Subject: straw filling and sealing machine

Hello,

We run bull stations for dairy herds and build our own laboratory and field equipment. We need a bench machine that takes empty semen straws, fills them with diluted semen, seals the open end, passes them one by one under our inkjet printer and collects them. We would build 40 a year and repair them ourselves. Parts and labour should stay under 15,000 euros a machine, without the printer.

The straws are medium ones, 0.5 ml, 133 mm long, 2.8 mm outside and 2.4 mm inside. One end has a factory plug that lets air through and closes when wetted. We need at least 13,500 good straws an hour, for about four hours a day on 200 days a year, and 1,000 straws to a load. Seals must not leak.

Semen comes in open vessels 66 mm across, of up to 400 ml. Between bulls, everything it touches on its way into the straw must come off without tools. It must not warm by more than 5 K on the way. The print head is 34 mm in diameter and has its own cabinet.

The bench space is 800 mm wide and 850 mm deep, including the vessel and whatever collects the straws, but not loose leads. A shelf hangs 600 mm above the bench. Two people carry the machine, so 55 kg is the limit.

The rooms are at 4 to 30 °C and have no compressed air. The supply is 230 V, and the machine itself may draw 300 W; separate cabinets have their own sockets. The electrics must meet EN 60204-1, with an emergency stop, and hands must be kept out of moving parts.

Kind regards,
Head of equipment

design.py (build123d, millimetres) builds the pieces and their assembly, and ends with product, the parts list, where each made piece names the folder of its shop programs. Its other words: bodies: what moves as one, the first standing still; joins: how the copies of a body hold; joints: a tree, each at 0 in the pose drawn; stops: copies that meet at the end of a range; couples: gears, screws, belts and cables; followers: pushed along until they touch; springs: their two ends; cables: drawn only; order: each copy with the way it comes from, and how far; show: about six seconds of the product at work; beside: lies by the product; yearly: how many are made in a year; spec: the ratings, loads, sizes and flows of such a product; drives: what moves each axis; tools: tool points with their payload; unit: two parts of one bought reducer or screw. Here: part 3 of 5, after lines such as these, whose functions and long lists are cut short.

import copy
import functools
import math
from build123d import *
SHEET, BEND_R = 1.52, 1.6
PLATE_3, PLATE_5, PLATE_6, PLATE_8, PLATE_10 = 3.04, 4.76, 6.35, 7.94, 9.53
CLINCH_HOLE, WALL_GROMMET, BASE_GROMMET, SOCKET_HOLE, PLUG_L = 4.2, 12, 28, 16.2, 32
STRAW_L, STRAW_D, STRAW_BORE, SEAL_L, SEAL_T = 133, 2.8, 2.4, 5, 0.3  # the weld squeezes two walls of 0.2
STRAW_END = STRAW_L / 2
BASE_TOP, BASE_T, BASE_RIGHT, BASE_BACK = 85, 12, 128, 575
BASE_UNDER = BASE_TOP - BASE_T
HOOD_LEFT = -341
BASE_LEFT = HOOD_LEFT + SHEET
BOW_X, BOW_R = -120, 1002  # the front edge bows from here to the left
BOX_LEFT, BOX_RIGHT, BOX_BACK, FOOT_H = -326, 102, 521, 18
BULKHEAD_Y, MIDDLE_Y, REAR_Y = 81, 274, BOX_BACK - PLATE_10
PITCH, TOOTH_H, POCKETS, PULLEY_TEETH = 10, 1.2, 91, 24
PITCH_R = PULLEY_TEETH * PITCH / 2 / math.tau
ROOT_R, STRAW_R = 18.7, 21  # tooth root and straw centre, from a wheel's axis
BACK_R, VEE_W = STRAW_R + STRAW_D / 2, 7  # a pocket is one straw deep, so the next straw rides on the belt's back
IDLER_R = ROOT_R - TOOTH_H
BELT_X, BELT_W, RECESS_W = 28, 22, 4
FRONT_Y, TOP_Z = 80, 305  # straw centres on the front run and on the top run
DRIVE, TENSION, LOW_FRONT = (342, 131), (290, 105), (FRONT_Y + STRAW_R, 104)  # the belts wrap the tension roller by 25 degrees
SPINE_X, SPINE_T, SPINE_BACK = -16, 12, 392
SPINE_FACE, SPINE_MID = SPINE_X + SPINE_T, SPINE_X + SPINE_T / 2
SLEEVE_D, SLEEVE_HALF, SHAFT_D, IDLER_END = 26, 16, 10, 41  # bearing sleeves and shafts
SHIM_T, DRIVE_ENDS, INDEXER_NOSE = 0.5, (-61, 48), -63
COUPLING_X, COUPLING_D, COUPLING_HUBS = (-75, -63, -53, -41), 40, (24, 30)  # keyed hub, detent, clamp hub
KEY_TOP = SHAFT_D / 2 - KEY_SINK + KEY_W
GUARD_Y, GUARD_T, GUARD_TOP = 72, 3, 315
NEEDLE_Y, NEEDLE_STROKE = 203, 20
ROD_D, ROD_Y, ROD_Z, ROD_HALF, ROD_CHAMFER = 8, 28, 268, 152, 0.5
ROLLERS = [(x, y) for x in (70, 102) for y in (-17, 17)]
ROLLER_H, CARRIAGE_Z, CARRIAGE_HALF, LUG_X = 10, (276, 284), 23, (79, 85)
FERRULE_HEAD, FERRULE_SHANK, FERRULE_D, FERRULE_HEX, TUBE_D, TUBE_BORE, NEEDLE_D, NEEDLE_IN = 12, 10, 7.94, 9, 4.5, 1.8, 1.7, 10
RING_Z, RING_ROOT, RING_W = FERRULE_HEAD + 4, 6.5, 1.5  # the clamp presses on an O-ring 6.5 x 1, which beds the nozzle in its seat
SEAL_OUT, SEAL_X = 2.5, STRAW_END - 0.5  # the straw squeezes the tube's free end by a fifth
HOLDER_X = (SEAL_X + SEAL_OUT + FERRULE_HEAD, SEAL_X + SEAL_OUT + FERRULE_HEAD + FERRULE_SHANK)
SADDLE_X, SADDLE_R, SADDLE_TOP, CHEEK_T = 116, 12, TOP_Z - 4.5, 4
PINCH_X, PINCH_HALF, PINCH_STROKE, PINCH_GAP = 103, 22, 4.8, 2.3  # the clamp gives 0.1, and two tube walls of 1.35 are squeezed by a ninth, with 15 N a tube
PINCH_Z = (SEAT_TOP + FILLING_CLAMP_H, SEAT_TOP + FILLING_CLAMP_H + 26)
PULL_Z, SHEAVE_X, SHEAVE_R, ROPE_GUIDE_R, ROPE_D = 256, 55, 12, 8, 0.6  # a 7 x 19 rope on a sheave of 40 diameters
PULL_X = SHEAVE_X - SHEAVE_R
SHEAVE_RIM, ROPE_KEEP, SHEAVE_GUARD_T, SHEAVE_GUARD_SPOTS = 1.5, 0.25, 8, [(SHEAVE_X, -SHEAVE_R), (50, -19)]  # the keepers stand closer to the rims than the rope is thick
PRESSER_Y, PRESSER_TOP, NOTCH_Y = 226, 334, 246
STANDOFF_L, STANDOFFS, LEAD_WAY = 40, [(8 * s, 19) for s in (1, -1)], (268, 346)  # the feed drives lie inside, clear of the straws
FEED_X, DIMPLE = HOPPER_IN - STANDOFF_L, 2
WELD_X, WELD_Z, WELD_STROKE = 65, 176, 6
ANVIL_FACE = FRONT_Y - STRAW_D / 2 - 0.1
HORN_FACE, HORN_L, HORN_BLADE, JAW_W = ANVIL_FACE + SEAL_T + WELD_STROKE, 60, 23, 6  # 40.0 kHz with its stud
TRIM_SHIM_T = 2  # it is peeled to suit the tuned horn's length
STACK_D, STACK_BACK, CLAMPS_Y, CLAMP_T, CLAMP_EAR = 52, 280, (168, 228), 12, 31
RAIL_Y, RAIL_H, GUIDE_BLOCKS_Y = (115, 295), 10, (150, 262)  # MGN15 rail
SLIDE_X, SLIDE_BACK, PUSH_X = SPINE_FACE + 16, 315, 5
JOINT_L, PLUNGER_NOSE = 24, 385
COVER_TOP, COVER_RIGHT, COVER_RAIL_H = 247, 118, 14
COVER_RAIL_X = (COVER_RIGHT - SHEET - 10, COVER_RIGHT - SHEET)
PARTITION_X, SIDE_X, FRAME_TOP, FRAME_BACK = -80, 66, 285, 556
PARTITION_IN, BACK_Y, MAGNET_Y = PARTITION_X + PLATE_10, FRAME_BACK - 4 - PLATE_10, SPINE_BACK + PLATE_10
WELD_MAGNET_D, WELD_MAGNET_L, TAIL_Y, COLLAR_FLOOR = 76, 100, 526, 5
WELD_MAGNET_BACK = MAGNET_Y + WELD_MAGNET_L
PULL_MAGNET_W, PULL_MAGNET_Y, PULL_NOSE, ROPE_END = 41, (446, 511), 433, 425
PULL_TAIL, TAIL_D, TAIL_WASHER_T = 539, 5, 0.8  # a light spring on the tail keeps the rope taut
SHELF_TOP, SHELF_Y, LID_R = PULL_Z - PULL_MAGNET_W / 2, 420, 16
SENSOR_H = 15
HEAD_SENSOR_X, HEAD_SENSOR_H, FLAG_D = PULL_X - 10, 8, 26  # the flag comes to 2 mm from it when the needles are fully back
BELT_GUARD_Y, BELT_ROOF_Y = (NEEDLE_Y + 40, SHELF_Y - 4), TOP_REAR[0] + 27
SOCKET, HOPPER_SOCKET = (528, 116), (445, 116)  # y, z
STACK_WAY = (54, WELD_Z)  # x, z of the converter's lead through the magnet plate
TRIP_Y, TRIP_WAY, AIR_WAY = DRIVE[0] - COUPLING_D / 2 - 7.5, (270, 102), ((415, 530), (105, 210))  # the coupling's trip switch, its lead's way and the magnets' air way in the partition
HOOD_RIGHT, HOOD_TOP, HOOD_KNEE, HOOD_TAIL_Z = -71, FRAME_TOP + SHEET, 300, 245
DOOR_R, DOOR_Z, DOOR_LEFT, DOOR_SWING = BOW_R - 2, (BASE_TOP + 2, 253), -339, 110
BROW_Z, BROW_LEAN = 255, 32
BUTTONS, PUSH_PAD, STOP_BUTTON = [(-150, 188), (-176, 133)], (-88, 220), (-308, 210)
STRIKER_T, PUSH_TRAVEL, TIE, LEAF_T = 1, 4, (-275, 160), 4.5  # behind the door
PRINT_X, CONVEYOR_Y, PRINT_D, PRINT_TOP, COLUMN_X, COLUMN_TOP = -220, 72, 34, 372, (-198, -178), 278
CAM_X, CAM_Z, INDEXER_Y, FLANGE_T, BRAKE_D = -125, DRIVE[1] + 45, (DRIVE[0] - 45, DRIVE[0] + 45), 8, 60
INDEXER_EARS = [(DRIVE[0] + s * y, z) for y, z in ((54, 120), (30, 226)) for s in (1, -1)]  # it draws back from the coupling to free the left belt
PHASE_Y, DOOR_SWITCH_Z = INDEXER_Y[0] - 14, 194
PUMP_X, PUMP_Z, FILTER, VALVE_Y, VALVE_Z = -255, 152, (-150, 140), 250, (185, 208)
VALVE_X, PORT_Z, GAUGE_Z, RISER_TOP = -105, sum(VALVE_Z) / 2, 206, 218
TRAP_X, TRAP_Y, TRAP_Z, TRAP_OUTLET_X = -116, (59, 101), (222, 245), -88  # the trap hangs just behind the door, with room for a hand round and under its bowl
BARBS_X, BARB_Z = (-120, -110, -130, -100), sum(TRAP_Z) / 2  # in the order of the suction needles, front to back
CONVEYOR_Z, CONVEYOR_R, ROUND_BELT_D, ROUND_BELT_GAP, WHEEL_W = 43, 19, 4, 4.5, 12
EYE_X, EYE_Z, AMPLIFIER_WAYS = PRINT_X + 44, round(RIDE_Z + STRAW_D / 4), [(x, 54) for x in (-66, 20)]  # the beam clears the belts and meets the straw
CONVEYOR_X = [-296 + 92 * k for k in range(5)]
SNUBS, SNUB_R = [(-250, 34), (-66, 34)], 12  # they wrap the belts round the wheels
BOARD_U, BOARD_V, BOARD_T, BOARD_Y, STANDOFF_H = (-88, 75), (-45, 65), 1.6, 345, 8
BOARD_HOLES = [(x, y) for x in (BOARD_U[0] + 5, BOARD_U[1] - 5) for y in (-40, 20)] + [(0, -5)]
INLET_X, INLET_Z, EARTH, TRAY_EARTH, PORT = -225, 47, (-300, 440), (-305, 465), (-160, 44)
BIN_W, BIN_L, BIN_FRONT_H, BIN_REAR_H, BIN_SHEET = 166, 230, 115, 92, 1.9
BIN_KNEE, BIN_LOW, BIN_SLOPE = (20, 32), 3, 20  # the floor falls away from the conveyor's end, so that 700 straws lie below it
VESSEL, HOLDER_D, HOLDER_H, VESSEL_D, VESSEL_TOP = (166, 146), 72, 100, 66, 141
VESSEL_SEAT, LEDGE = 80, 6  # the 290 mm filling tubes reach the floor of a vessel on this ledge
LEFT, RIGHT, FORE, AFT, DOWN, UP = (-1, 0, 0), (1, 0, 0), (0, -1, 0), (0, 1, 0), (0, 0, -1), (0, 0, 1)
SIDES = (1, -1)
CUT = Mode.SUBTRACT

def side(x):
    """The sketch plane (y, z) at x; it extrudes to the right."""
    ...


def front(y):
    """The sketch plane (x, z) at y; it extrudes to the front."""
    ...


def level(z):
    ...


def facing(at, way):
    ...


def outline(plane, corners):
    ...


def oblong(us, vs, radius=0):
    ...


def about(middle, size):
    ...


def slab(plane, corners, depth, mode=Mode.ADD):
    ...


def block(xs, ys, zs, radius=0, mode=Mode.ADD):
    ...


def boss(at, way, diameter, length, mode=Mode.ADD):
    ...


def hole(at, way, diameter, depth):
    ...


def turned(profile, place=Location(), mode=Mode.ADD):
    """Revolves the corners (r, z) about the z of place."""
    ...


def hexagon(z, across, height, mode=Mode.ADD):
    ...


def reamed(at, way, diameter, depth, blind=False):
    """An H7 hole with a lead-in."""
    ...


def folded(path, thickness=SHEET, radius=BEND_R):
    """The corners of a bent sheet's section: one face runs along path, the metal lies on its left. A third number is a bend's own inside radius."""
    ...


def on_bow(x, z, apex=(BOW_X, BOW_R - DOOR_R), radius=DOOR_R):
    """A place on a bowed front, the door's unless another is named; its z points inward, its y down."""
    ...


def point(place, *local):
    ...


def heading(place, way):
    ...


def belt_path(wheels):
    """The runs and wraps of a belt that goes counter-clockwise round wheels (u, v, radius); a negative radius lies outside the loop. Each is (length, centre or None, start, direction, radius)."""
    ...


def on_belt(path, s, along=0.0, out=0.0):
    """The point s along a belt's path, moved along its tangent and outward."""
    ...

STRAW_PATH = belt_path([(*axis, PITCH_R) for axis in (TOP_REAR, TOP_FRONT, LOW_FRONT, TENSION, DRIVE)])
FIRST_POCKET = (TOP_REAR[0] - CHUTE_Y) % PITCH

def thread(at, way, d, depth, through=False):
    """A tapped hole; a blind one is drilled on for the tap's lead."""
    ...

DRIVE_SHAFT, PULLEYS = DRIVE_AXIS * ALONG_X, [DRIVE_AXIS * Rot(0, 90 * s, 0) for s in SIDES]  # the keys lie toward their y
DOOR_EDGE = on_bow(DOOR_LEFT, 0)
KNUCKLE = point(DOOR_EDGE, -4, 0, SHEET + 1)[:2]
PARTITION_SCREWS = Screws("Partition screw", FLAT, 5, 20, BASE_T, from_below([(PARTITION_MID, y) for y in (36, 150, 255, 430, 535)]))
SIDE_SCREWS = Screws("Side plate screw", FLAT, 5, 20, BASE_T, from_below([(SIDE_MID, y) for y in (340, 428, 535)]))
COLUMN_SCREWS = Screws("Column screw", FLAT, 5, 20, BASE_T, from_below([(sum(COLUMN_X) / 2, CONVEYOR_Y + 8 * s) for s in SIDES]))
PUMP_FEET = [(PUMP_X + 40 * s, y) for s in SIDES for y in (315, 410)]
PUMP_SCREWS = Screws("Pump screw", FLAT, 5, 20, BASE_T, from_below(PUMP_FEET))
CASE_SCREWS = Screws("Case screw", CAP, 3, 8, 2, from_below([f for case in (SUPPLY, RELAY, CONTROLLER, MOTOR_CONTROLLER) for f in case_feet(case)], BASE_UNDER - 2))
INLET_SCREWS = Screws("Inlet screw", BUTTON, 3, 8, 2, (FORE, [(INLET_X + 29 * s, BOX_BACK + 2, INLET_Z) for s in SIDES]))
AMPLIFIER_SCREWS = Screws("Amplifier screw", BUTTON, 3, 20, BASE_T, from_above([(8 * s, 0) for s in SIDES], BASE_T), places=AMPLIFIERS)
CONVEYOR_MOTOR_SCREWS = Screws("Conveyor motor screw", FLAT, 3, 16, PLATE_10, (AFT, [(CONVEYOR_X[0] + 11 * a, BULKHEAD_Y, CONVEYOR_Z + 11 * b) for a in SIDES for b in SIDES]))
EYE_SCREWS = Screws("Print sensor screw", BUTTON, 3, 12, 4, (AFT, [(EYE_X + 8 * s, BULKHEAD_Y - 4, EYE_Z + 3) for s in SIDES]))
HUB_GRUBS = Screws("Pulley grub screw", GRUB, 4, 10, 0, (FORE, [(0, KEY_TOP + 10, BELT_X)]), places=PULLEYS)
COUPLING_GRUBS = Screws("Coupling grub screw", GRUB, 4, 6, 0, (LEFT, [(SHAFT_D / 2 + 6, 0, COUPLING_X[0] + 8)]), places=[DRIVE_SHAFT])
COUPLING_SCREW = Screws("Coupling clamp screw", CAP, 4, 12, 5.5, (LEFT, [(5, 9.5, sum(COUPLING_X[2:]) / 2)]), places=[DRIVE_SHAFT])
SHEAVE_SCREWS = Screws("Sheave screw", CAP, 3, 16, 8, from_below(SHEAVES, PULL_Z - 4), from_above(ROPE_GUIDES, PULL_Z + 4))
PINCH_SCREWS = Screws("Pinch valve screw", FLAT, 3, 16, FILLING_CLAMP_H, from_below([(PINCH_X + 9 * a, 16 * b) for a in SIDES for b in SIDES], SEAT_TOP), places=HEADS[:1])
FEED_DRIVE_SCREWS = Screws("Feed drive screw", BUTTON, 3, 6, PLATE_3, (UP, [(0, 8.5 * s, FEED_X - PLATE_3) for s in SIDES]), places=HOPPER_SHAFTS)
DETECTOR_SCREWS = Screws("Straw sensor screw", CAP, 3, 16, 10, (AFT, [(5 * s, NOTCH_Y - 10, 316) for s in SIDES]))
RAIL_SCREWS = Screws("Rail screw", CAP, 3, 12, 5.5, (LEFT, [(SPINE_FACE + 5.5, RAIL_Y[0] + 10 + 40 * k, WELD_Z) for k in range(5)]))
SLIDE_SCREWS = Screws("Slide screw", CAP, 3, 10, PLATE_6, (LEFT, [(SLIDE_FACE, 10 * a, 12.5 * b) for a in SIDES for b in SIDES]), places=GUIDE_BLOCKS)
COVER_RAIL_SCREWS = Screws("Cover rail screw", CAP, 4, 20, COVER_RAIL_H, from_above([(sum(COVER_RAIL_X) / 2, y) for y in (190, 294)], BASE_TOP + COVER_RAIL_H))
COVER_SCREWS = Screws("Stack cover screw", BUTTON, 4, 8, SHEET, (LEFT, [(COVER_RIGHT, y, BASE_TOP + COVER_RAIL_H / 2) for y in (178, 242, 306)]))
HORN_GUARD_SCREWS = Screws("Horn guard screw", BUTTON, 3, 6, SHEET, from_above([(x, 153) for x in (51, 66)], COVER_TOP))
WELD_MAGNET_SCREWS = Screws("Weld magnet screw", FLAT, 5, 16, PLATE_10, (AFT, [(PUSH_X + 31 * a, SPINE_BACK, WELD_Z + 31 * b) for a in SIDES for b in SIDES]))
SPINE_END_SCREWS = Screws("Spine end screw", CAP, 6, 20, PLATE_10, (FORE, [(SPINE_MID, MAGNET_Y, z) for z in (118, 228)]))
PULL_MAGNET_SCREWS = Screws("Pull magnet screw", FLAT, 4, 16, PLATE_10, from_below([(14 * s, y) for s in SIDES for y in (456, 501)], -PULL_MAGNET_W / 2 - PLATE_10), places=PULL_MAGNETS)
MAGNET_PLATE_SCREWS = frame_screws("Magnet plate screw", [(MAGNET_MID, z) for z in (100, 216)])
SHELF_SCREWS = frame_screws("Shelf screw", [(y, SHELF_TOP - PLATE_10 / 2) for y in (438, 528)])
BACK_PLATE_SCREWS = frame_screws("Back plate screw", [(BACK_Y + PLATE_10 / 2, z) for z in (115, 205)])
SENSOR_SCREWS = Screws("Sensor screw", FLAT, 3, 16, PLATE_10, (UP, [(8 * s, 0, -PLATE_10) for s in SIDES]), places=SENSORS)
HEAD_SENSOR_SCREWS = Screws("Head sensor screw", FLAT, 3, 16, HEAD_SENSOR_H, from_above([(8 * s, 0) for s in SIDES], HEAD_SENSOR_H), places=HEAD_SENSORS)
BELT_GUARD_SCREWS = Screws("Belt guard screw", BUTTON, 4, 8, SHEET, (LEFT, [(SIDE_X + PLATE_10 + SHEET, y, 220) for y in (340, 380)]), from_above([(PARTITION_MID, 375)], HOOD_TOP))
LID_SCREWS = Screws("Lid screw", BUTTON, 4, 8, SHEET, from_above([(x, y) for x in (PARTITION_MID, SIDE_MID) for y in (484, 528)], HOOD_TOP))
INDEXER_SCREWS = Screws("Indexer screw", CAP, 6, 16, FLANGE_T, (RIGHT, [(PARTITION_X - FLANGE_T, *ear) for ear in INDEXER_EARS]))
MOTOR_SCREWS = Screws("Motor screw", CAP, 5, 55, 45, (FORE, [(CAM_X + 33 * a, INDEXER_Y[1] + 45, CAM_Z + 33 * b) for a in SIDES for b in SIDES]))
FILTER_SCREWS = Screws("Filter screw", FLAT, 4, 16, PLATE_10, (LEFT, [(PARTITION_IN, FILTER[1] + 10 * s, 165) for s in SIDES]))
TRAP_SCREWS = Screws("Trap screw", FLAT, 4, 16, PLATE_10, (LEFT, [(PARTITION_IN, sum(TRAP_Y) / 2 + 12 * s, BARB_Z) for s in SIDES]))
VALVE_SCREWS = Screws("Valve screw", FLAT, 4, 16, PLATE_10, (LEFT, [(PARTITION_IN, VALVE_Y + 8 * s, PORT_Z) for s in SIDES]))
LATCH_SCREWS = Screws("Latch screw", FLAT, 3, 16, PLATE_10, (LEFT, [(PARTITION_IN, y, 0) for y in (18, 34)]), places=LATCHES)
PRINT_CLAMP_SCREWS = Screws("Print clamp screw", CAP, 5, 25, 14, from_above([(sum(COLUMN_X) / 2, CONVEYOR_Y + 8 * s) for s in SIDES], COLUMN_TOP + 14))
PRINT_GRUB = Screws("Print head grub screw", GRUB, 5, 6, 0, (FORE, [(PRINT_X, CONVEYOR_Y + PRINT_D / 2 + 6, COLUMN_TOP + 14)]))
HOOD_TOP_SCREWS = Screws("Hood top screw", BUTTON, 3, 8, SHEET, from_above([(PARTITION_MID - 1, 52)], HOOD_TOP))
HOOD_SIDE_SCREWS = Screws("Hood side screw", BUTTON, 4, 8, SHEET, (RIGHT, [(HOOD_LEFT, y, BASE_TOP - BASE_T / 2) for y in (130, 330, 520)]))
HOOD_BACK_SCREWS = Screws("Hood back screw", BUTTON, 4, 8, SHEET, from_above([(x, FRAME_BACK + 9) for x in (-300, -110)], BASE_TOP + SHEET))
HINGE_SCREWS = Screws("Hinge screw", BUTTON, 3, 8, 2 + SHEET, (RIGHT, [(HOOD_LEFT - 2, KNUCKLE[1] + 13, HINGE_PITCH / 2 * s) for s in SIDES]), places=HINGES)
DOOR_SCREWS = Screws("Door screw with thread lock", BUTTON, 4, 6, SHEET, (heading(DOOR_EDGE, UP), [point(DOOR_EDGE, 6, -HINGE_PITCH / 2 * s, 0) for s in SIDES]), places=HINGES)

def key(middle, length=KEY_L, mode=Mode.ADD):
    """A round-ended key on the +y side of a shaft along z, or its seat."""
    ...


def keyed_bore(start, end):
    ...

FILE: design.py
def make_cover_rail():
    with BuildPart() as part:
        block(COVER_RAIL_X, (170, 314), (BASE_TOP, BASE_TOP + COVER_RAIL_H))
        COVER_RAIL_SCREWS.clear()
        COVER_SCREWS.tap(COVER_RAIL_X[1] - COVER_RAIL_X[0])
    return part.part


def make_horn_guard():
    top = COVER_TOP - SHEET
    with BuildPart() as part:
        slab(front(161), folded([(106, 198), (106, 217), (76, top), (IDLER_END + 3, top)]), 103)
        block((IDLER_END, STRAW_END + 3), (GUARD_Y, FRONT_Y + 8), (top - 2, top + 1), 2, CUT)  # the straws pass here
        HORN_GUARD_SCREWS.clinch()
    return part.part


# ---- Rear frame
def make_partition():
    nose, lean = BOW_R - DOOR_R + 3.4, math.tan(math.radians(BROW_LEAN))
    with BuildPart() as part:
        slab(side(PARTITION_X), [(nose + PUSH_TRAVEL, BASE_TOP), (FRAME_BACK, BASE_TOP), (FRAME_BACK, FRAME_TOP, LID_R), (NEEDLE_Y + 43, FRAME_TOP, 2), (NEEDLE_Y + 43, PULL_Z - 10, 8), (NEEDLE_Y - 43, PULL_Z - 10, 8),
                                 (NEEDLE_Y - 43, FRAME_TOP, 2), (nose + (FRAME_TOP - BROW_Z) * lean, FRAME_TOP), (nose + PUSH_TRAVEL, BROW_Z + PUSH_TRAVEL / lean)], PLATE_10)
        hole((PARTITION_X, *DRIVE), RIGHT, 30.2, PLATE_10)
        hole((PARTITION_X, *TRIP_WAY), RIGHT, WALL_GROMMET, PLATE_10)
        slab(side(PARTITION_X), oblong(*AIR_WAY, 12), PLATE_10, CUT)
        for screws in (MAGNET_PLATE_SCREWS, SHELF_SCREWS, BACK_PLATE_SCREWS, FILTER_SCREWS, TRAP_SCREWS, VALVE_SCREWS, LATCH_SCREWS.each, SENSOR_SCREWS.each):
            screws.clear()
        for screws in (PARTITION_SCREWS, LID_SCREWS, HOOD_TOP_SCREWS, BELT_GUARD_SCREWS):
            screws.tap()
        INDEXER_SCREWS.tap(PLATE_10)
    return part.part


def make_side_plate():
    with BuildPart() as part:
        slab(side(SIDE_X), [(322, BASE_TOP), (FRAME_BACK, BASE_TOP), (FRAME_BACK, FRAME_TOP, LID_R), (SHELF_Y, FRAME_TOP, 4), (SHELF_Y, 228, 10), (322, 228, 4)], PLATE_10)
        for screws in (MAGNET_PLATE_SCREWS, SHELF_SCREWS, BACK_PLATE_SCREWS):
            screws.clear()
        for spot in (SOCKET, HOPPER_SOCKET):
            hole((SIDE_X, *spot), RIGHT, SOCKET_HOLE, PLATE_10)
        hole((SIDE_X, *DRIVE), RIGHT, 7, PLATE_10)  # for the key that turns the belts
        BELT_GUARD_SCREWS.tap(PLATE_10)
        SIDE_SCREWS.tap()
        LID_SCREWS.tap()
    return part.part


def make_magnet_plate():
    """Its two ears carry the head sensors, and keep the ropes on their guides."""
    ear = (HEAD_SENSOR_X - 6, PULL_X - SHEAVE_RIM - ROPE_KEEP)
    with BuildPart() as part:
        block((PARTITION_IN, SIDE_X), (SPINE_BACK, MAGNET_Y), (BASE_TOP, PULL_Z - 4))
        hole((PUSH_X, SPINE_BACK, WELD_Z), AFT, 22, PLATE_10)
        hole((STACK_WAY[0], SPINE_BACK, STACK_WAY[1]), AFT, WALL_GROMMET, PLATE_10)
        for s in SIDES:
            slab(front(MAGNET_Y), oblong([s * x for x in ear], about(PULL_Z, 26), 2), PLATE_10)
        HEAD_SENSOR_SCREWS.each.tap(PLATE_10)
        WELD_MAGNET_SCREWS.clear()
        SPINE_END_SCREWS.clear()
        MAGNET_PLATE_SCREWS.tap()
        SHEAVE_SCREWS.tap()
    return part.part


def make_magnet_shelf():
    with BuildPart() as part:
        block((PARTITION_IN, SIDE_X), (SHELF_Y + 6, BACK_Y), (SHELF_TOP - PLATE_10, SHELF_TOP))
        block((-50, 50), (PULL_MAGNET_Y[1] + 8, BACK_Y + 10), (SHELF_TOP - PLATE_10, SHELF_TOP), 5, CUT)  # air way for the magnets
        block((-14, 14), (PULL_MAGNET_Y[1] - 40, PULL_MAGNET_Y[1] - 6), (SHELF_TOP - PLATE_10, SHELF_TOP), 6, CUT)
        PULL_MAGNET_SCREWS.each.clear()
        SHELF_SCREWS.tap()
    return part.part


def make_back_plate():
    with BuildPart() as part:
        block((PARTITION_IN, SIDE_X), (BACK_Y, BACK_Y + PLATE_10), (BASE_TOP, FRAME_TOP - 10))
        SENSOR_SCREWS.each.clear()
        BACK_PLATE_SCREWS.tap()
    return part.part


def make_magnet_lid():
    back = FRAME_BACK + SHEET
    with BuildPart() as part:
        slab(side(PARTITION_X), folded([(back, FRAME_TOP - LID_R - 14), (back, HOOD_TOP, LID_R), (SHELF_Y - 2, HOOD_TOP), (SHELF_Y - 2, PULL_Z + 14)]), SIDE_X + PLATE_10 - PARTITION_X)
        block((PARTITION_X, PARTITION_IN + 1), (SHELF_Y - 4, SHELF_Y + 4), (PULL_Z, HOOD_TOP), mode=CUT)
        LID_SCREWS.clear()
    return part.part


def make_belt_guard():
    """It shuts the rear belt run in, from the stack cover to the magnet lid and over to the partition."""
    wall, (nose, end), foot, sill, top = SIDE_X + PLATE_10, BELT_GUARD_Y, 212, COVER_TOP + 1, FRAME_TOP - BEND_R
    with BuildPart() as part:
        slab(front(end), folded([(wall + SHEET, foot), (wall + SHEET, HOOD_TOP), (PARTITION_X, HOOD_TOP)]), end - BELT_ROOF_Y)
        slab(side(wall), [(nose, sill, 3), (BELT_ROOF_Y - 14, sill, 3), (BELT_ROOF_Y - 14, foot, 3), (BELT_ROOF_Y, foot), (BELT_ROOF_Y, top), (nose, top, 3)], SHEET)
        BELT_GUARD_SCREWS.clear()
    return part.part


def make_phase_cam():
    with BuildPart() as part:
        with BuildSketch():
            Circle(16)
            add(outline(Plane.XY, oblong((0, PARTITION_X - SENSOR_H - 1.5 - CAM_X), (-8, 8), 3)))
        extrude(amount=PLATE_8)
        reamed((0, 0, PLATE_8), DOWN, 12, PLATE_8)
        thread((0, 16, PLATE_8 / 2), FORE, 4, 11.2, through=True)
    return part.part


# ---- Hood, door and print head mount
def make_hood():
    """Cream sheet; the seams of its left wall are TIG welded and dressed."""
    lead = (HOOD_TOP - BROW_Z) * math.tan(math.radians(BROW_LEAN)) + 1.4
    start, end, bend = point(DOOR_EDGE, 0, 0, 0)[1] + lead + 2, HOOD_KNEE - 8, HOOD_LEFT + SHEET + BEND_R
    with BuildPart() as part:
        slab(side(BASE_LEFT + 0.2), folded([(FRAME_BACK + 17, BASE_TOP + SHEET), (FRAME_BACK, BASE_TOP + SHEET), (FRAME_BACK, HOOD_TAIL_Z), (HOOD_KNEE, HOOD_TOP), (0, HOOD_TOP)]), PARTITION_X - BASE_LEFT - 0.5)
        block((PARTITION_X - 1, HOOD_RIGHT), (0, end), (FRAME_TOP, HOOD_TOP))
        with BuildSketch(level(FRAME_TOP)):
            add(outline(Plane.XY, oblong((HOOD_LEFT, 0), (-1, 100))))
            with Locations((BOW_X, BOW_R + lead)):
                Circle(DOOR_R, mode=CUT)
        extrude(amount=SHEET, mode=CUT)
        block((HOOD_LEFT, bend), (0, end + 3), (FRAME_TOP, HOOD_TOP), mode=CUT)
        slab(front(end), folded([(bend + 5, HOOD_TOP), (HOOD_LEFT, HOOD_TOP), (HOOD_LEFT, HOOD_TOP - 10)]), end - start)
        low = HOOD_TOP - SHEET - BEND_R
        slab(side(HOOD_LEFT), [(KNUCKLE[1] + 4.5, BASE_UNDER + 1), (FRAME_BACK, BASE_UNDER + 1), (FRAME_BACK, HOOD_TAIL_Z - 1.5), (HOOD_KNEE + 10, low), (start - 3, low), (KNUCKLE[1] + 4.5, BROW_Z + 9)], SHEET)
        block((-155, 0), about(NEEDLE_Y, 108), (FRAME_TOP, HOOD_TOP), 54, CUT)  # for the suction head
        block((PRINT_X - 25, COLUMN_X[1] + 1), about(CONVEYOR_Y, 48), (FRAME_TOP, HOOD_TOP), 4, CUT)
        hole((*STOP_BUTTON, HOOD_TOP), DOWN, 22.3, SHEET)
        for k in range(8):  # vents behind the pump
            slab(front(FRAME_BACK), oblong(about(-300 + 16 * k, 5), (120, 200), 2.5), SHEET, CUT)
        for screws in (HOOD_TOP_SCREWS, HOOD_SIDE_SCREWS, HOOD_BACK_SCREWS):
            screws.clear()
        HINGE_SCREWS.each.clear()
    return part.part


BROW = Location(Plane((BOW_X, BOW_R - DOOR_R, BROW_Z), x_dir=RIGHT, z_dir=(0, math.cos(math.radians(BROW_LEAN)), -math.sin(math.radians(BROW_LEAN)))))


def make_brow():
    """A rolled strip that leans back from the door to the hood's top; z points inward, y down its slope."""
    lean = math.radians(BROW_LEAN)  # a welded strip, as brake and rolls can't form the hood in one
    radius, width = DOOR_R / math.cos(lean), (HOOD_TOP - BROW_Z) / math.cos(lean)
    edge = [(x, -math.tan(lean) * (radius - math.sqrt(radius ** 2 - x ** 2))) for x in (HOOD_LEFT - BOW_X, -80, HOOD_RIGHT - BOW_X)]
    with BuildPart() as part:
        with BuildSketch():
            with BuildLine():
                low, high = ThreePointArc(*edge), ThreePointArc(*[(x, y - width) for x, y in edge])
                Line(low @ 0, high @ 0)
                Line(low @ 1, high @ 1)
            make_face()
        extrude(amount=30, dir=UP)
        turned(oblong((radius - SHEET, radius), (-100, 100)), Location(Plane((0, 0, radius), x_dir=UP, z_dir=AFT)), Mode.INTERSECT)
    return part.part


def make_door():
    swing = math.degrees(math.asin((HOOD_RIGHT - 1 - BOW_X) / DOOR_R) + math.asin((BOW_X - DOOR_LEFT) / DOOR_R))
    with BuildPart() as part:
        revolve(DOOR_EDGE * outline(Plane.YZ, oblong((-DOOR_Z[1], -DOOR_Z[0]), (0, SHEET))), Axis((BOW_X, BOW_R, 0), UP), swing)
        for x, z in BUTTONS:
            hole(point(on_bow(x, z), 0, 0, -1), heading(on_bow(x, z), UP), 16.2, 4)
        for x, width in ((-191, 18), (-235, 6)):  # notches in the top edge
            slab(Plane(on_bow(x, DOOR_Z[1]) * Pos(0, 0, -1)), oblong(about(0, width), (-3, 3), 1), 4, CUT)
        DOOR_SCREWS.each.clear()
    return part.part


def make_print_column():
    with BuildPart() as part:
        block(COLUMN_X, about(CONVEYOR_Y, 30), (BASE_TOP, COLUMN_TOP))
        COLUMN_SCREWS.tap()
        PRINT_CLAMP_SCREWS.tap()
    return part.part


def make_print_clamp():
    height = 19
    with BuildPart() as part:
        block((PRINT_X - 23, COLUMN_X[1]), about(CONVEYOR_Y, 46), (COLUMN_TOP, COLUMN_TOP + height), 4)
        hole((PRINT_X, CONVEYOR_Y, COLUMN_TOP), UP, PRINT_D + 0.2, height)
        block((PRINT_X - 30, COLUMN_X[0]), (CONVEYOR_Y - 30, CONVEYOR_Y), (HOOD_TOP, COLUMN_TOP + height), 4, CUT)  # its front is flush with the hood
        PRINT_CLAMP_SCREWS.clear(sunk=5)
        PRINT_GRUB.tap_to_bore(6)
    return part.part


# ---- Bin, vessel holder, board
def bin_cheek(corners):
    with BuildPart() as part:
        slab(side(0), [(0, 0, 2), (BIN_L, 0, 2), *corners, (0, BIN_FRONT_H, 2)], PLATE_5)
    return part.part


def make_left_bin_cheek():
    return bin_cheek([(BIN_L, BIN_REAR_H, 2)])


def make_right_bin_cheek():
    mouth = 152  # cut down where the conveyor delivers
    return bin_cheek([(BIN_L, 54, 2), (mouth, 54, 6), (mouth, BIN_FRONT_H - (BIN_FRONT_H - BIN_REAR_H) * mouth / BIN_L, 2)])


def make_bin_trough():
    slope, back, flat = math.tan(math.radians(BIN_SLOPE)), BIN_L - 4, 175
    floor = [BIN_KNEE, (BIN_KNEE[0] + (BIN_KNEE[1] - BIN_LOW) / slope, BIN_LOW), (flat, BIN_LOW), (back, BIN_LOW + (back - flat) * slope)]
    with BuildPart() as part:
        slab(side(0), folded([(3, BIN_FRONT_H - 1), (3, 58), *floor, (back, BIN_REAR_H - 1)], BIN_SHEET, 2), BIN_W - 2 * PLATE_5)
    return part.part


def make_vessel_holder():
    r, inner = HOLDER_D / 2, VESSEL_D / 2 + 0.4
    with BuildPart() as part:
        turned([(r - 2, 0), (r, 2), (r, HOLDER_H - 0.5), (r - 0.5, HOLDER_H), (inner + 0.5, HOLDER_H), (inner, HOLDER_H - 0.5), (inner, VESSEL_SEAT), (inner - LEDGE, VESSEL_SEAT),
                (inner - LEDGE, VESSEL_SEAT - LEDGE), (inner - 2, VESSEL_SEAT - LEDGE), (inner - 2, 0)])
        hole((0, 0, HOLDER_H - 4), (-math.sin(math.radians(15)), -math.cos(math.radians(15)), 0), 4.5, r + 1)
    return part.part


def make_driver_board():
    with BuildPart() as part:
        block(BOARD_U, BOARD_V, (0, BOARD_T))
        for spot in BOARD_HOLES:
            hole((*spot, 0), UP, 3.2, BOARD_T)
    return part.part


# ---- Belts and straws
def belt_section(recess):
    """Teeth inside; outside, a loading vee over a round groove at every pitch, or only the grooves' lower part in the recess."""
    root, centre, back, r = ROOT_R - PITCH_R, STRAW_R - PITCH_R, BACK_R - PITCH_R, STRAW_D / 2
    inner, outer = [], []
    for k in range(2 * POCKETS):
        inner += [on_belt(STRAW_PATH, FIRST_POCKET + PITCH / 2 * k + ds, 0, root - dz) for ds, dz in ((-1.3, 0), (-0.9, TOOTH_H), (0.9, TOOTH_H), (1.3, 0))]
    lip, ends = math.sqrt(r ** 2 - 0.5 ** 2), []
    for k in range(POCKETS):
        at = functools.partial(on_belt, STRAW_PATH, FIRST_POCKET + PITCH * k)
        a, b = at(-lip, centre + 0.5), at(lip, centre + 0.5)
        outer.append(Edge.make_three_point_arc(a, at(0, centre - r), b))
        ends.append((a, b) if recess else (at(-VEE_W / 2, back), at(VEE_W / 2, back)))
        outer += [] if recess else [Edge.make_line(ends[-1][0], a), Edge.make_line(b, ends[-1][1])]
    outer += [Edge.make_line(a[1], b[0]) for a, b in zip(ends, ends[1:] + ends[:1])]
    return Face(Wire(outer), [Wire.make_polygon(inner)])


def make_straw_belt():
    with BuildPart() as part:
        for x, width, recess in ((-BELT_W / 2, (BELT_W - RECESS_W) / 2, False), (-RECESS_W / 2, RECESS_W, True), (RECESS_W / 2, (BELT_W - RECESS_W) / 2, False)):
            extrude(side(x) * belt_section(recess), width, dir=RIGHT)
    return part.part


def make_round_belt():
    wheels = [(x, CONVEYOR_Z, CONVEYOR_R) for x in CONVEYOR_X]
    snubs = [(*spot, -SNUB_R) for spot in SNUBS]
    path, legs, s = belt_path([wheels[4], wheels[0], snubs[0], wheels[1], wheels[2], snubs[1], wheels[3]]), [], 0
    for length, centre, *_ in path:
        spots = [on_belt(path, s + length * f) for f in (0, 0.5, 1)]
        legs.append(Edge.make_three_point_arc(*spots) if centre else Edge.make_line(spots[0], spots[2]))
        s += length
    with BuildPart() as part:
        sweep(Plane(legs[0] @ 0, z_dir=legs[0] % 0) * Face(Wire.make_circle(ROUND_BELT_D / 2)), Wire(legs))
    return part.part


def straw(end):
    """From the plugged end at z = -66.5."""
    turned(oblong((STRAW_BORE / 2, STRAW_D / 2), (-STRAW_END, end)))
    boss((0, 0, 7 - STRAW_END), UP, STRAW_BORE, 12)


def make_straw():
    with BuildPart() as part:
        straw(STRAW_END)
    return part.part


def make_sealed_straw():
    neck = STRAW_END - SEAL_L - 1
    with BuildPart() as part:
        straw(neck)
        boss((0, 0, neck - 1), UP, STRAW_BORE, 1)
        block((-2, 2), (ANVIL_FACE - FRONT_Y, ANVIL_FACE - FRONT_Y + SEAL_T), (neck, STRAW_END))
    return part.part


def make_belt_pulley():
    """T5, 24 teeth; its keyway and its set screw lie under a tooth gap."""
    face, flange, rim = SLEEVE_HALF + SHIM_T, BELT_X + BELT_W / 2 + 0.4, 1.2
    with BuildPart() as part:
        with BuildSketch(level(face)):
            Circle(ROOT_R - 0.04)
            with PolarLocations(0, PULLEY_TEETH):
                Polygon((IDLER_R - 0.2, -0.95), (ROOT_R + 0.1, -1.5), (ROOT_R + 0.1, 1.5), (IDLER_R - 0.2, 0.95), align=None, mode=CUT)
        extrude(amount=flange - face)
        boss((0, 0, flange), UP, 42, rim)
        keyed_bore(face, flange + rim)
        HUB_GRUBS.tap_to_bore(ROOT_R - KEY_TOP)
    return part.part


# ---- Standard parts
@functools.cache
def make_ring(bore, outside, length):
    with BuildPart() as part:
        turned(oblong((bore / 2, outside / 2), (0, length)))
    return part.part


def make_inner_ring(bore, outside, width):
    return make_ring(bore, bore + 0.32 * (outside - bore), width)


def make_outer_ring(bore, outside, width):
    return make_ring(bore + 0.32 * (outside - bore) + 0.6, outside, width)


@functools.cache
def make_dowel(d, length):
    with BuildPart() as part:
        turned([(0, 0), (0.4 * d, 0), (d / 2, 0.1 * d), (d / 2, length - 0.1 * d), (0.4 * d, length), (0, length)])
    return part.part


def make_key():
    with BuildPart() as part:
        key(0)
    return part.part


@functools.cache
def make_nut(d, across, height):
    with BuildPart() as part:
        hexagon(0, across, height)
        hole((0, 0, 0), UP, d, height)
    return part.part


def round_part(corners):
    with BuildPart() as part:
        turned(corners)
    return part.part


def make_foot():
    return round_part([(0, -FOOT_H), (14, -FOOT_H, 2), (16, 0), (4, 0), (4, 14), (0, 14)])


def make_knob(d, height, length, size=5):
    """A thumb screw; a wide one stands on a collar."""
    collar = [(size, 0), (size, 4), (d / 2, 4)] if d > 12 else [(d / 2, 0)]
    return round_part([(0, -length), (size / 2, -length), (size / 2, 0), *collar, (d / 2, height, 2), (0, height)])


def make_grommet(d, bore, wall):
    """A flange on z = 0, and a barb behind the wall."""
    r = d / 2
    return round_part([(bore / 2, -wall - 1.5), (r - 0.4, -wall - 1.5), (r + 0.6, -wall), (r, -wall), (r, 0), (r + 2, 0), (r + 2, 1.5), (bore / 2, 1.5)])


def make_clinch_nut():
    return round_part([(1.5, -0.9), (CLINCH_HOLE / 2, -0.9), (CLINCH_HOLE / 2, 0), (3.15, 0), (3.15, 1.5), (1.5, 1.5)])


def make_o_ring():
    with BuildPart() as part:
        Torus(RING_ROOT / 2 + 0.5, 0.5)
    return part.part


def make_standoff():
    with BuildPart() as part:
        hexagon(0, 5.5, STANDOFF_L)
        thread((0, 0, 0), UP, 3, 8)
        thread((0, 0, STANDOFF_L), DOWN, 3, 8)
    return part.part


def make_feed_bush():
    return round_part([(3, -6), (4, -6), (4, 0), (6, 0), (6, 1), (3, 1)])


def make_rope_adjuster():
    """A stud that is swaged on the rope; it sets where the magnet's stroke ends."""
    with BuildPart() as part:
        hexagon(0, 4, 3)
        boss((0, 0, 0), UP, 3, 15)
    return part.part


def make_striker():
    with BuildPart() as part:
        block(about(0, 12), about(0, 18), (0, STRIKER_T), 2)
    return part.part


def make_tie_mount():
    with BuildPart() as part:
        block(about(0, 19), about(0, 19), (0, 2), 2)
        slab(side(-2), oblong(about(0, 11.6), (1, 10), 1), 4)
        slab(side(-2), oblong(about(0, 8.6), (4.3, 8.7), 1), 4, CUT)
    return part.part


def make_gland():
    with BuildPart() as part:
        turned([(0, -8), (6, -8), (6, 5.5), (8.35, 5.5), (8.35, 16), (6, 22), (0, 22)])
        hexagon(0, 15, 3.5)
        hole((0, 0, -8), UP, 5, 30)
    return part.part


def make_earth_post():
    return round_part([(0, -8), (2, -8), (2, 0), (4, 0), (4, 4), (1.8, 5), (1.8, 14), (3, 15, 0.5), (3, 20, 2.5), (0, 20)])


def make_guide_roller():
    half, root = ROLLER_H / 2, ROD_Y - ROLLERS[1][1] - ROD_D / 2 - 0.02
    with BuildPart() as part:
        turned([(2.05, -half), (9.5, -half), (9.5, half), (3.5, half), (3.5, CARRIAGE_Z[0] - ROD_Z), (2.05, CARRIAGE_Z[0] - ROD_Z)])
        Torus(root + ROD_D / 2 + 0.02, ROD_D / 2 + 0.02, mode=CUT)
    return part.part


def make_sheave(radius):
    rim, root = radius + SHEAVE_RIM, radius - ROPE_D / 2
    return round_part([(1.55, -4), (3, -4), (3, -2.5), (rim, -2.5), (rim, -1.5), (root, -0.35), (root, 0.35), (rim, 1.5), (rim, 2.5), (3, 2.5), (3, 4), (1.55, 4)])


def make_shoulder_screw(length):
    with BuildPart() as part:
        turned([(0, -9.5), (2.5, -9.5), (2.5, 0), (2.99, 0), (2.99, length), (5, length), (5, length + 4.5), (0, length + 4.5)])
        with BuildSketch(level(length + 4.5)):
            RegularPolygon(1.5, 6, major_radius=False)
        extrude(amount=-2.5, mode=CUT)
    return part.part


def make_needle(reach):
    """A bevelled cannula; its plain end lies in the tube."""
    with BuildPart() as part:
        turned(oblong((NEEDLE_D / 2 - 0.15, NEEDLE_D / 2), (-reach, NEEDLE_IN)))
        slab(front(1), [(-1, -reach - 0.3), (1, -reach - 0.3), (1, 2.6 - reach), (-1, -reach)], 2, CUT)
    return part.part


def make_nozzle_seal():
    end = HOLDER_X[1] - SEAL_X
    return round_part([(NEEDLE_D / 2, 0), (TUBE_D / 2, 0), (TUBE_D / 2, end), (TUBE_BORE / 2, end), (TUBE_BORE / 2, NEEDLE_IN + 1), (NEEDLE_D / 2, NEEDLE_IN)])


def make_ball_joint():
    with BuildPart() as part:
        turned([(0, -10), (3, -10), (3, 0), (5, 0), (5, 3), (8, 3, 3), (8, 14, 3), (5.5, 16), (5.5, JOINT_L), (3, JOINT_L), (3, JOINT_L - 11), (0, JOINT_L - 11)])
    return part.part


def make_coupling():
    """Its detent lets go in a jam, and falls in again at one angle only. Its slit hub is drawn tight once gauge straws line the pockets up with the needles."""
    (nose, ring, hub, end), (keyed, slit), (seat, way) = COUPLING_X, COUPLING_HUBS, COUPLING_SCREW.spots[0]
    with BuildPart() as part:
        turned([(SHAFT_D / 2, nose), (keyed / 2, nose), (keyed / 2, ring), (COUPLING_D / 2, ring, 1), (COUPLING_D / 2, hub, 1), (slit / 2, hub), (slit / 2, end), (SHAFT_D / 2, end)])
        keyed_bore(nose, ring)
        block(about(0, 1), (0, slit / 2), (hub + 1, end), mode=CUT)
        block((-slit / 2, slit / 2), (0, slit / 2), (hub, hub + 1), mode=CUT)
        COUPLING_GRUBS.tap_to_bore((keyed - SHAFT_D) / 2)
        COUPLING_SCREW.clear(sunk=slit / 2)
        COUPLING_SCREW.tap(slit / 2)
    return part.part


def make_profile_rail():
    with BuildPart() as part:
        block((SPINE_FACE, SPINE_FACE + RAIL_H), RAIL_Y, about(WELD_Z, 15))
        for s in SIDES:
            block(about(SPINE_FACE + 7, 2.4), RAIL_Y, about(WELD_Z + 7.5 * s, 2.4), mode=CUT)
        RAIL_SCREWS.clear(sunk=4.5)
    return part.part


def make_guide_block():
    with BuildPart() as part:
        block((SPINE_FACE + 4, SLIDE_X), about(0, 42), about(0, 32))
        block((SPINE_FACE, SPINE_FACE + RAIL_H + 0.03), about(0, 42), about(0, 15.04), mode=CUT)
        for s in SIDES:
            block(about(SPINE_FACE + 7, 2.36), about(0, 42), about(7.5 * s, 2.36))
        SLIDE_SCREWS.tap()
    return part.part


# ---- Drives and other units
def rotor(d, start, end, armature):
    """A shaft along z, with the armature (d, from, to) that keeps it in its case."""
    return round_part([(0, start), (d / 2, start), (d / 2, armature[1]), (armature[0] / 2, armature[1]), (armature[0] / 2, armature[2]), (0, armature[2])] if end is None else
                      [(0, start), (d / 2, start), (d / 2, armature[1]), (armature[0] / 2, armature[1]), (armature[0] / 2, armature[2]), (d / 2, armature[2]), (d / 2, end), (0, end)])


def room(place, d, start, end, armature, stroke=(0.05, 0.05)):
    """The bore in a case for such a shaft, with room for its stroke."""
    way = heading(place, UP)
    hole(point(place, 0, 0, start), way, d + 0.05, (armature[2] if end is None else end) - start)
    hole(point(place, 0, 0, armature[1] - stroke[0]), way, armature[0] + 0.5, armature[2] - armature[1] + sum(stroke))


FEED_ROTOR = (4, FEED_X - 12, None, (14, FEED_X + 4, FEED_X + 12))
CONVEYOR_ROTOR = (6, -14, None, (22, BULKHEAD_Y + PLATE_10 - CONVEYOR_Y + 6, BULKHEAD_Y + PLATE_10 - CONVEYOR_Y + 20))
INDEX_OUTPUT = (SHAFT_D, -INDEXER_NOSE, None, (49, -CAM_X - 4, -CAM_X + 4))
INDEX_CAM = (12, PHASE_Y - 2, None, (40, INDEXER_Y[0] + 15, INDEXER_Y[1] - 8))
MOTOR_ROTOR = (12, INDEXER_Y[1] - 30, None, (44, INDEXER_Y[1] + 55, INDEXER_Y[1] + 125))
WELD_PLUNGER = (SHAFT_D, PLUNGER_NOSE, TAIL_Y - COLLAR_FLOOR, (36, MAGNET_Y + 30, WELD_MAGNET_BACK - 12))
PULL_PLUNGER = (8, PULL_NOSE, None, (18, PULL_MAGNET_Y[0] + 26, PULL_MAGNET_Y[1] - 5))

PINCH_PLUNGER = (6, TOP_Z + 5, None, (10, PINCH_Z[0] + 8, PINCH_Z[1] - 4))
PINCH_GUIDES = [(PINCH_X, 15 * s, TOP_Z + 6) for s in SIDES]
DAMPER_ROD, DAMPER_L = (3, 0, None, (5, 16, 20)), 40
AFTWARD = Rot(-90, 0, 0)
CONVEYOR_AXIS = Pos(CONVEYOR_X[0], CONVEYOR_Y, CONVEYOR_Z) * AFTWARD * Rot(0, 0, -90)
OUTPUT_AXIS, CAM_AXIS, PUSH_AXIS = PULLEYS[1], Pos(CAM_X, 0, CAM_Z) * AFTWARD, Pos(PUSH_X, 0, WELD_Z) * AFTWARD


def make_feed_drive(length):
    """A 25 mm gear motor, or the rotary solenoid of the same face."""
    with BuildPart() as part:
        boss((0, 0, FEED_X), UP, 25, length)
        boss((0, 0, FEED_X), DOWN, 7, 2.5)
        room(Location(), *FEED_ROTOR)
        FEED_DRIVE_SCREWS.tap()
    return part.part


def make_conveyor_motor():
    face = (CONVEYOR_X[0], BULKHEAD_Y + PLATE_10, CONVEYOR_Z)
    with BuildPart() as part:
        boss(face, AFT, 37, 28)
        boss(face, AFT, 33, 62)
        boss(face, FORE, 12, 6)
        room(CONVEYOR_AXIS, *CONVEYOR_ROTOR)
        CONVEYOR_MOTOR_SCREWS.tap()
    return part.part


def make_indexer():
    with BuildPart() as part:
        slab(side(CAM_X - 42), oblong(INDEXER_Y, (DRIVE[1] - 43, CAM_Z + 42), 5), PARTITION_X - CAM_X + 42)
        for (y0, z), (y1, _) in (INDEXER_EARS[:2], INDEXER_EARS[2:]):
            slab(side(PARTITION_X - FLANGE_T), oblong((y1 - 8, y0 + 8), (z - 12, z + 8), 4), FLANGE_T)
        boss((PARTITION_X, *DRIVE), RIGHT, 30, 4)
        room(OUTPUT_AXIS, *INDEX_OUTPUT)
        room(CAM_AXIS, *INDEX_CAM)
        hole((CAM_X, INDEXER_Y[1], CAM_Z), FORE, 24, 10)
        INDEXER_SCREWS.clear()
        MOTOR_SCREWS.tap()
    return part.part


def make_indexer_output():
    with BuildPart() as part:
        add(rotor(*INDEX_OUTPUT))
        key(INDEX_OUTPUT[1] + 6, 10)
    return part.part


def keyed_end(play=0.0, mode=Mode.ADD):
    block((0, 7.5 + play), about(0, 4 + play), (MOTOR_ROTOR[1] - play, INDEXER_Y[1] - 8), mode=mode)  # key 4 x 4


def make_indexer_cam():
    with BuildPart() as part:
        add(rotor(*INDEX_CAM))
        hole((0, 0, MOTOR_ROTOR[1] - 1), UP, 12, 40)
        keyed_end(0.02, CUT)
    return part.part


def make_index_motor_shaft():
    with BuildPart() as part:
        add(rotor(*MOTOR_ROTOR))
        keyed_end()
    return part.part


def make_index_motor():
    """Gearbox, motor, and the brake with the encoder under one cap."""
    y = INDEXER_Y[1]
    with BuildPart() as part:
        slab(front(y + 45), oblong(about(CAM_X, 80), about(CAM_Z, 80), 6), 45)
        turned([(0, y + 45), (38, y + 45), (38, y + 140, 6), (BRAKE_D / 2, y + 140), (BRAKE_D / 2, y + 164, 3), (0, y + 164)], CAM_AXIS)
        room(CAM_AXIS, *MOTOR_ROTOR)
        MOTOR_SCREWS.clear()
    return part.part


def make_weld_magnet():
    with BuildPart() as part:
        slab(front(MAGNET_Y + 10), oblong(about(PUSH_X, WELD_MAGNET_D), about(WELD_Z, WELD_MAGNET_D), 3), 10)
        boss((PUSH_X, MAGNET_Y, WELD_Z), AFT, WELD_MAGNET_D - 1, WELD_MAGNET_L)
        boss((PUSH_X, MAGNET_Y, WELD_Z), FORE, 21.8, 4)
        room(PUSH_AXIS, *WELD_PLUNGER, (WELD_STROKE + 1, 0))
        WELD_MAGNET_SCREWS.tap(10)
    return part.part


def make_weld_plunger():
    with BuildPart() as part:
        add(rotor(*WELD_PLUNGER))
        thread((0, 0, PLUNGER_NOSE), UP, 6, 12)
        thread((0, 0, TAIL_Y - COLLAR_FLOOR), DOWN, 6, 12)
    return part.part


def make_pull_plunger():
    with BuildPart() as part:
        add(rotor(*PULL_PLUNGER))
        boss((0, 0, PULL_TAIL), DOWN, TAIL_D, PULL_TAIL - PULL_MAGNET_Y[0])
        thread((0, 0, PULL_NOSE), UP, 3, 12)
        thread((0, 0, PULL_TAIL), DOWN, 3, 10)
    return part.part


def make_pull_magnet():
    with BuildPart() as part:
        slab(front(PULL_MAGNET_Y[1]), oblong(about(0, PULL_MAGNET_W), about(0, PULL_MAGNET_W), 2), PULL_MAGNET_Y[1] - PULL_MAGNET_Y[0])
        boss((0, PULL_MAGNET_Y[0], 0), FORE, 24, 12)
        room(AFTWARD, *PULL_PLUNGER, (NEEDLE_STROKE, 0))
        hole((0, PULL_MAGNET_Y[1], 0), FORE, TAIL_D + 0.05, 10)
        PULL_MAGNET_SCREWS.tap()
    return part.part


def make_damper(d, nose, stroke):
    """A threaded oil damper; z runs inward from its rod's tip. stroke: how far the rod can still go out and in."""
    with BuildPart() as part:
        boss((0, 0, nose), UP, d, DAMPER_L)
        room(Location(), *DAMPER_ROD, stroke)
    return part.part


PINCH_PLUG = (PINCH_X + 4, PINCH_HALF + 8, PINCH_Z[0] + 10)


def make_pinch_valve():
    with BuildPart() as part:
        block((HOLDER_X[1], 2 * PINCH_X - HOLDER_X[1]), (-PINCH_HALF, PINCH_HALF), PINCH_Z, 2)
        boss(PINCH_PLUG, FORE, 9, 8)
        turned([(0, 0), (2.8, 0), (2.8, 1.6, 1), (0, 1.6)], facing((PINCH_X - 5, -PINCH_HALF, sum(PINCH_Z) / 2), FORE))  # the screw of its case
        room(Pos(PINCH_X, 0), *PINCH_PLUNGER, (PINCH_STROKE, 0))
        for spot in PINCH_GUIDES:
            hole(spot, UP, 3.04, 24)
        PINCH_SCREWS.tap()
    return part.part


def make_pinch_blade():
    edge = SADDLE_TOP + PINCH_GAP + PINCH_STROKE
    with BuildPart() as part:
        add(rotor(*PINCH_PLUNGER))
        for _, y, z in PINCH_GUIDES:
            boss((0, y, z), UP, 3, 22)
        slab(front(PINCH_HALF - 1), [(-0.5, edge), (0.5, edge), (3, edge + 3), (3, edge + 5), (-3, edge + 5), (-3, edge + 3)], 2 * PINCH_HALF - 2)
    return part.part


def make_converter():
    """Converter and booster, 40 kHz, with an M8 stud; the ring is at the node."""
    nose, ring = HORN_FACE + HORN_L, CLAMPS_Y[0] - TRIM_SHIM_T
    return round_part([(0, nose - 12), (4, nose - 12), (4, nose), (14, nose), (16, ring - 8), (30, ring - 8), (30, ring), (STACK_D / 2, ring), (STACK_D / 2, STACK_BACK - 20, 2), (10, STACK_BACK - 20), (10, STACK_BACK), (0, STACK_BACK)])


def make_pump():
    with BuildPart() as part:
        turned([(0, 280), (30, 280), (30, 290), (50, 290, 5), (50, 435, 12), (0, 435)], Pos(PUMP_X, 0, PUMP_Z) * AFTWARD)
        slab(front(282), oblong(about(PUMP_X, 60), (PUMP_Z - 32, PUMP_Z + 34), 6), 52)
        for k in range(4):
            block(about(PUMP_X, 68), (228, 282), about(PUMP_Z + 38 + 7 * k, 4), 4)
        block(about(PUMP_X, 50), (234, 276), (PUMP_Z, PUMP_Z + 60))
        block(about(PUMP_X, 104), (302, 423), (BASE_TOP + 14, BASE_TOP + 22), 6)
        for spot in PUMP_FEET:
            boss((*spot, BASE_TOP), UP, 20, 14)
        boss((PUMP_X + 30, 255, PUMP_Z), RIGHT, 8, 12)
        PUMP_SCREWS.tap()
    return part.part


def make_vacuum_filter():
    with BuildPart() as part:
        turned([(0, 100), (22, 100, 6), (22, 146), (24, 146), (24, 180, 3), (8, 180), (8, RISER_TOP), (0, RISER_TOP)], Pos(*FILTER))
        turned([(0, 0), (4, 0), (4, 14), (20, 14, 2), (20, 32, 1), (18, 32), (18, 31), (0, 31)], facing((*FILTER, GAUGE_Z), FORE))  # its gauge faces the door
        boss((*FILTER, 165), FORE, 20, 42)
        boss((*FILTER, 165), RIGHT, 14, PARTITION_X - FILTER[0])
        boss((*FILTER, 165), LEFT, 8, 36)
        block((PARTITION_X - 11, PARTITION_X), about(FILTER[1], 32), about(165, 18), 2)
        FILTER_SCREWS.tap()
    return part.part


def make_vacuum_trap():
    """Four inlets over a clear bowl, which unscrews through the door."""
    with BuildPart() as part:
        block((TRAP_X - 20, PARTITION_X), TRAP_Y, TRAP_Z, 2)
        turned([(0, -48), (16, -48, 6), (16, 0), (0, 0)], Pos(TRAP_X, sum(TRAP_Y) / 2, TRAP_Z[0]))
        for x in BARBS_X:
            boss((x, TRAP_Y[1], BARB_Z), AFT, TUBE_D, 6)
        boss((TRAP_OUTLET_X, TRAP_Y[1], BARB_Z), AFT, 8, 8)
        TRAP_SCREWS.tap()
    return part.part


def make_vacuum_valve():
    with BuildPart() as part:
        block((VALVE_X - 15, PARTITION_X), about(VALVE_Y, 26), VALVE_Z, 2)
        block((VALVE_X - 15, VALVE_X + 15), about(VALVE_Y, 26), (VALVE_Z[0] - 32, VALVE_Z[0]), 3)
        boss((VALVE_X - 15, VALVE_Y, PORT_Z), LEFT, 8, 8)
        boss((VALVE_X, VALVE_Y, VALVE_Z[1]), UP, 8, 8)
        VALVE_SCREWS.tap()
    return part.part


def make_print_head():
    r = PRINT_D / 2
    with BuildPart() as part:
        turned([(0, BASE_UNDER + 1), (10.8, BASE_UNDER + 1), (10.8, BASE_TOP), (r, BASE_TOP), (r, 322), (r - 0.7, 323), (r - 0.7, PRINT_TOP, r - 1), (0, PRINT_TOP)])
        boss((0, 0, PRINT_TOP - 13), CONDUIT_WAY, 19, 24)
        slab(front(1.5), [(-15, PRINT_TOP - 10), (-6, PRINT_TOP - 6), (-6, PRINT_TOP + 7, 1), (-15, PRINT_TOP - 1, 2)], 3)  # the latch of its cap
    return part.part


CONDUIT_WAY, CONDUIT_END = (-0.96, 0.28, 0), (-640, 205, 13)


def make_case(case):
    """A housing that hangs under the base by two ears."""
    xs, ys, height = case
    with BuildPart() as part:
        block(xs, ys, (BASE_UNDER - 2, BASE_UNDER))
        block((xs[0] + 11, xs[1] - 11), ys, (BASE_UNDER - height, BASE_UNDER), 2)
        CASE_SCREWS.clear()
    return part.part


def make_inlet():
    with BuildPart() as part:
        slab(front(BOX_BACK + 2), oblong(about(INLET_X, 68), about(INLET_Z, 33), 4), 2)
        slab(front(BOX_BACK), oblong(about(INLET_X, 47.4), about(INLET_Z, 27.4), 2), 30)
        slab(front(BOX_BACK + 2), [(INLET_X + x, INLET_Z + z) for x, z in ((-21, -8), (3, -8), (3, 4), (-2, 9), (-16, 9), (-21, 4))], 15, CUT)
        slab(front(BOX_BACK + 5), oblong(about(INLET_X + 14, 11), about(INLET_Z, 18), 1), 3)
        INLET_SCREWS.clear()
    return part.part


def make_earth_lug():
    with BuildPart() as part:
        block((-4, 14), (-4, 4), (-1, 0), 3)
        hole((0, 0, 0), DOWN, 4.3, 1)
    return part.part


def make_amplifier():
    with BuildPart() as part:
        block((-18, 18), about(0, 11), (-16, 0), 1.5)
        turned([(0, 17), (4.5, 17), (3, 35), (0, 35)], facing((0, 0, -10), LEFT))
        AMPLIFIER_SCREWS.tap()
    return part.part


def make_print_sensor():
    with BuildPart() as part:
        block(about(EYE_X, 24), (BULKHEAD_Y - 4, BULKHEAD_Y), (EYE_Z - 4, EYE_Z + 7))
        for seat, _ in EYE_SCREWS.spots:  # slots, to set the beam on the straws
            slab(front(BULKHEAD_Y), oblong(about(seat.X, 3.4), about(seat.Z, 5.4), 1.7), 4, CUT)
    return part.part


def make_straw_sensor():
    with BuildPart() as part:
        block(about(0, 17), (NOTCH_Y - 10, NOTCH_Y), (TOP_Z + 5, 324))
        DETECTOR_SCREWS.clear()
    return part.part


def make_sensor():
    with BuildPart() as part:
        block((-12, 12), (-6, 6), (0, SENSOR_H), 1)
        SENSOR_SCREWS.tap()
    return part.part


def make_head_sensor():
    with BuildPart() as part:
        block((-12, 12), (-6, 6), (0, HEAD_SENSOR_H), 1)
        HEAD_SENSOR_SCREWS.clear()
    return part.part


def make_latch(plunger, gap):
    """The push latch, or the door switch of the same foot, as the shut door holds it; gap: from the door to its nose."""
    nose = on_bow(PUSH_PAD[0] + plunger / 2, 0, (BOW_X, BOW_R - DOOR_R + SHEET), DOOR_R - SHEET).position.Y + gap
    with BuildPart() as part:
        block((PARTITION_X - 15, PARTITION_X), (12, 42), about(0, 14), 1)
        boss((PUSH_PAD[0], nose, 0), AFT, plunger, 10)
        LATCH_SCREWS.tap()
    return part.part


def make_hinge_leaf():
    opened = Plane(Pos(*KNUCKLE) * Rot(0, 0, -DOOR_SWING) * Pos(*KNUCKLE).inverse() * DOOR_EDGE)
    with BuildPart() as part:
        block((HOOD_LEFT - 2, HOOD_LEFT), (KNUCKLE[1] + 2, KNUCKLE[1] + 19), about(0, 34))
        hole((*KNUCKLE, -9), UP, 6.4, 18)
        for z in (-17, 9):
            boss((*KNUCKLE, z), UP, 6, 8)
            slab(opened, oblong((-4, -0.2), (z, z + 8)), SHEET + 0.05)  # its stop
        boss((*KNUCKLE, -9), UP, 3, 18)
        HINGE_SCREWS.clear()
    return part.part


def make_door_leaf():
    with BuildPart() as part:
        slab(Plane(DOOR_EDGE).offset(SHEET + 0.05), oblong((-4, 12), (-17, 17)), LEAF_T)
        hole((*KNUCKLE, -17), UP, 6.4, 34)
        boss((*KNUCKLE, -8.95), UP, 6, 17.9)
        slab(Plane(DOOR_EDGE).offset(SHEET + 0.05), oblong((-2, 1), (-8.95, 8.95)), 2)
        block((HOOD_LEFT - 5, HOOD_LEFT + 0.6), (KNUCKLE[1] + 2.2, KNUCKLE[1] + 6), (-17, 17), mode=CUT)
        hole((*KNUCKLE, -9), UP, 3.05, 18)
        DOOR_SCREWS.tap(LEAF_T + 0.1)
    return part.part


def panel_part(d, behind, head):
    """A button or socket for a round hole: the panel's face is at z = 0, the thread runs inward along z."""
    return round_part([(0, behind), (d / 2, behind), (d / 2, 0), *head])


def make_button():
    return panel_part(16, 24, [(9.5, 0), (9.5, -1.5), (8, -2.5), (6.5, -2.5), (6.5, -4, 1), (0, -4)])


def make_stop_button():
    return panel_part(22, 42, [(12, 0), (12, -3), (7, -4), (7, -14), (13, -16), (13, -22, 4), (0, -23)])


def make_socket():
    return panel_part(16, 20, [(10, 0), (10, -3), (8, -3), (8, -11), (6, -11), (6, -2), (0, -2)])
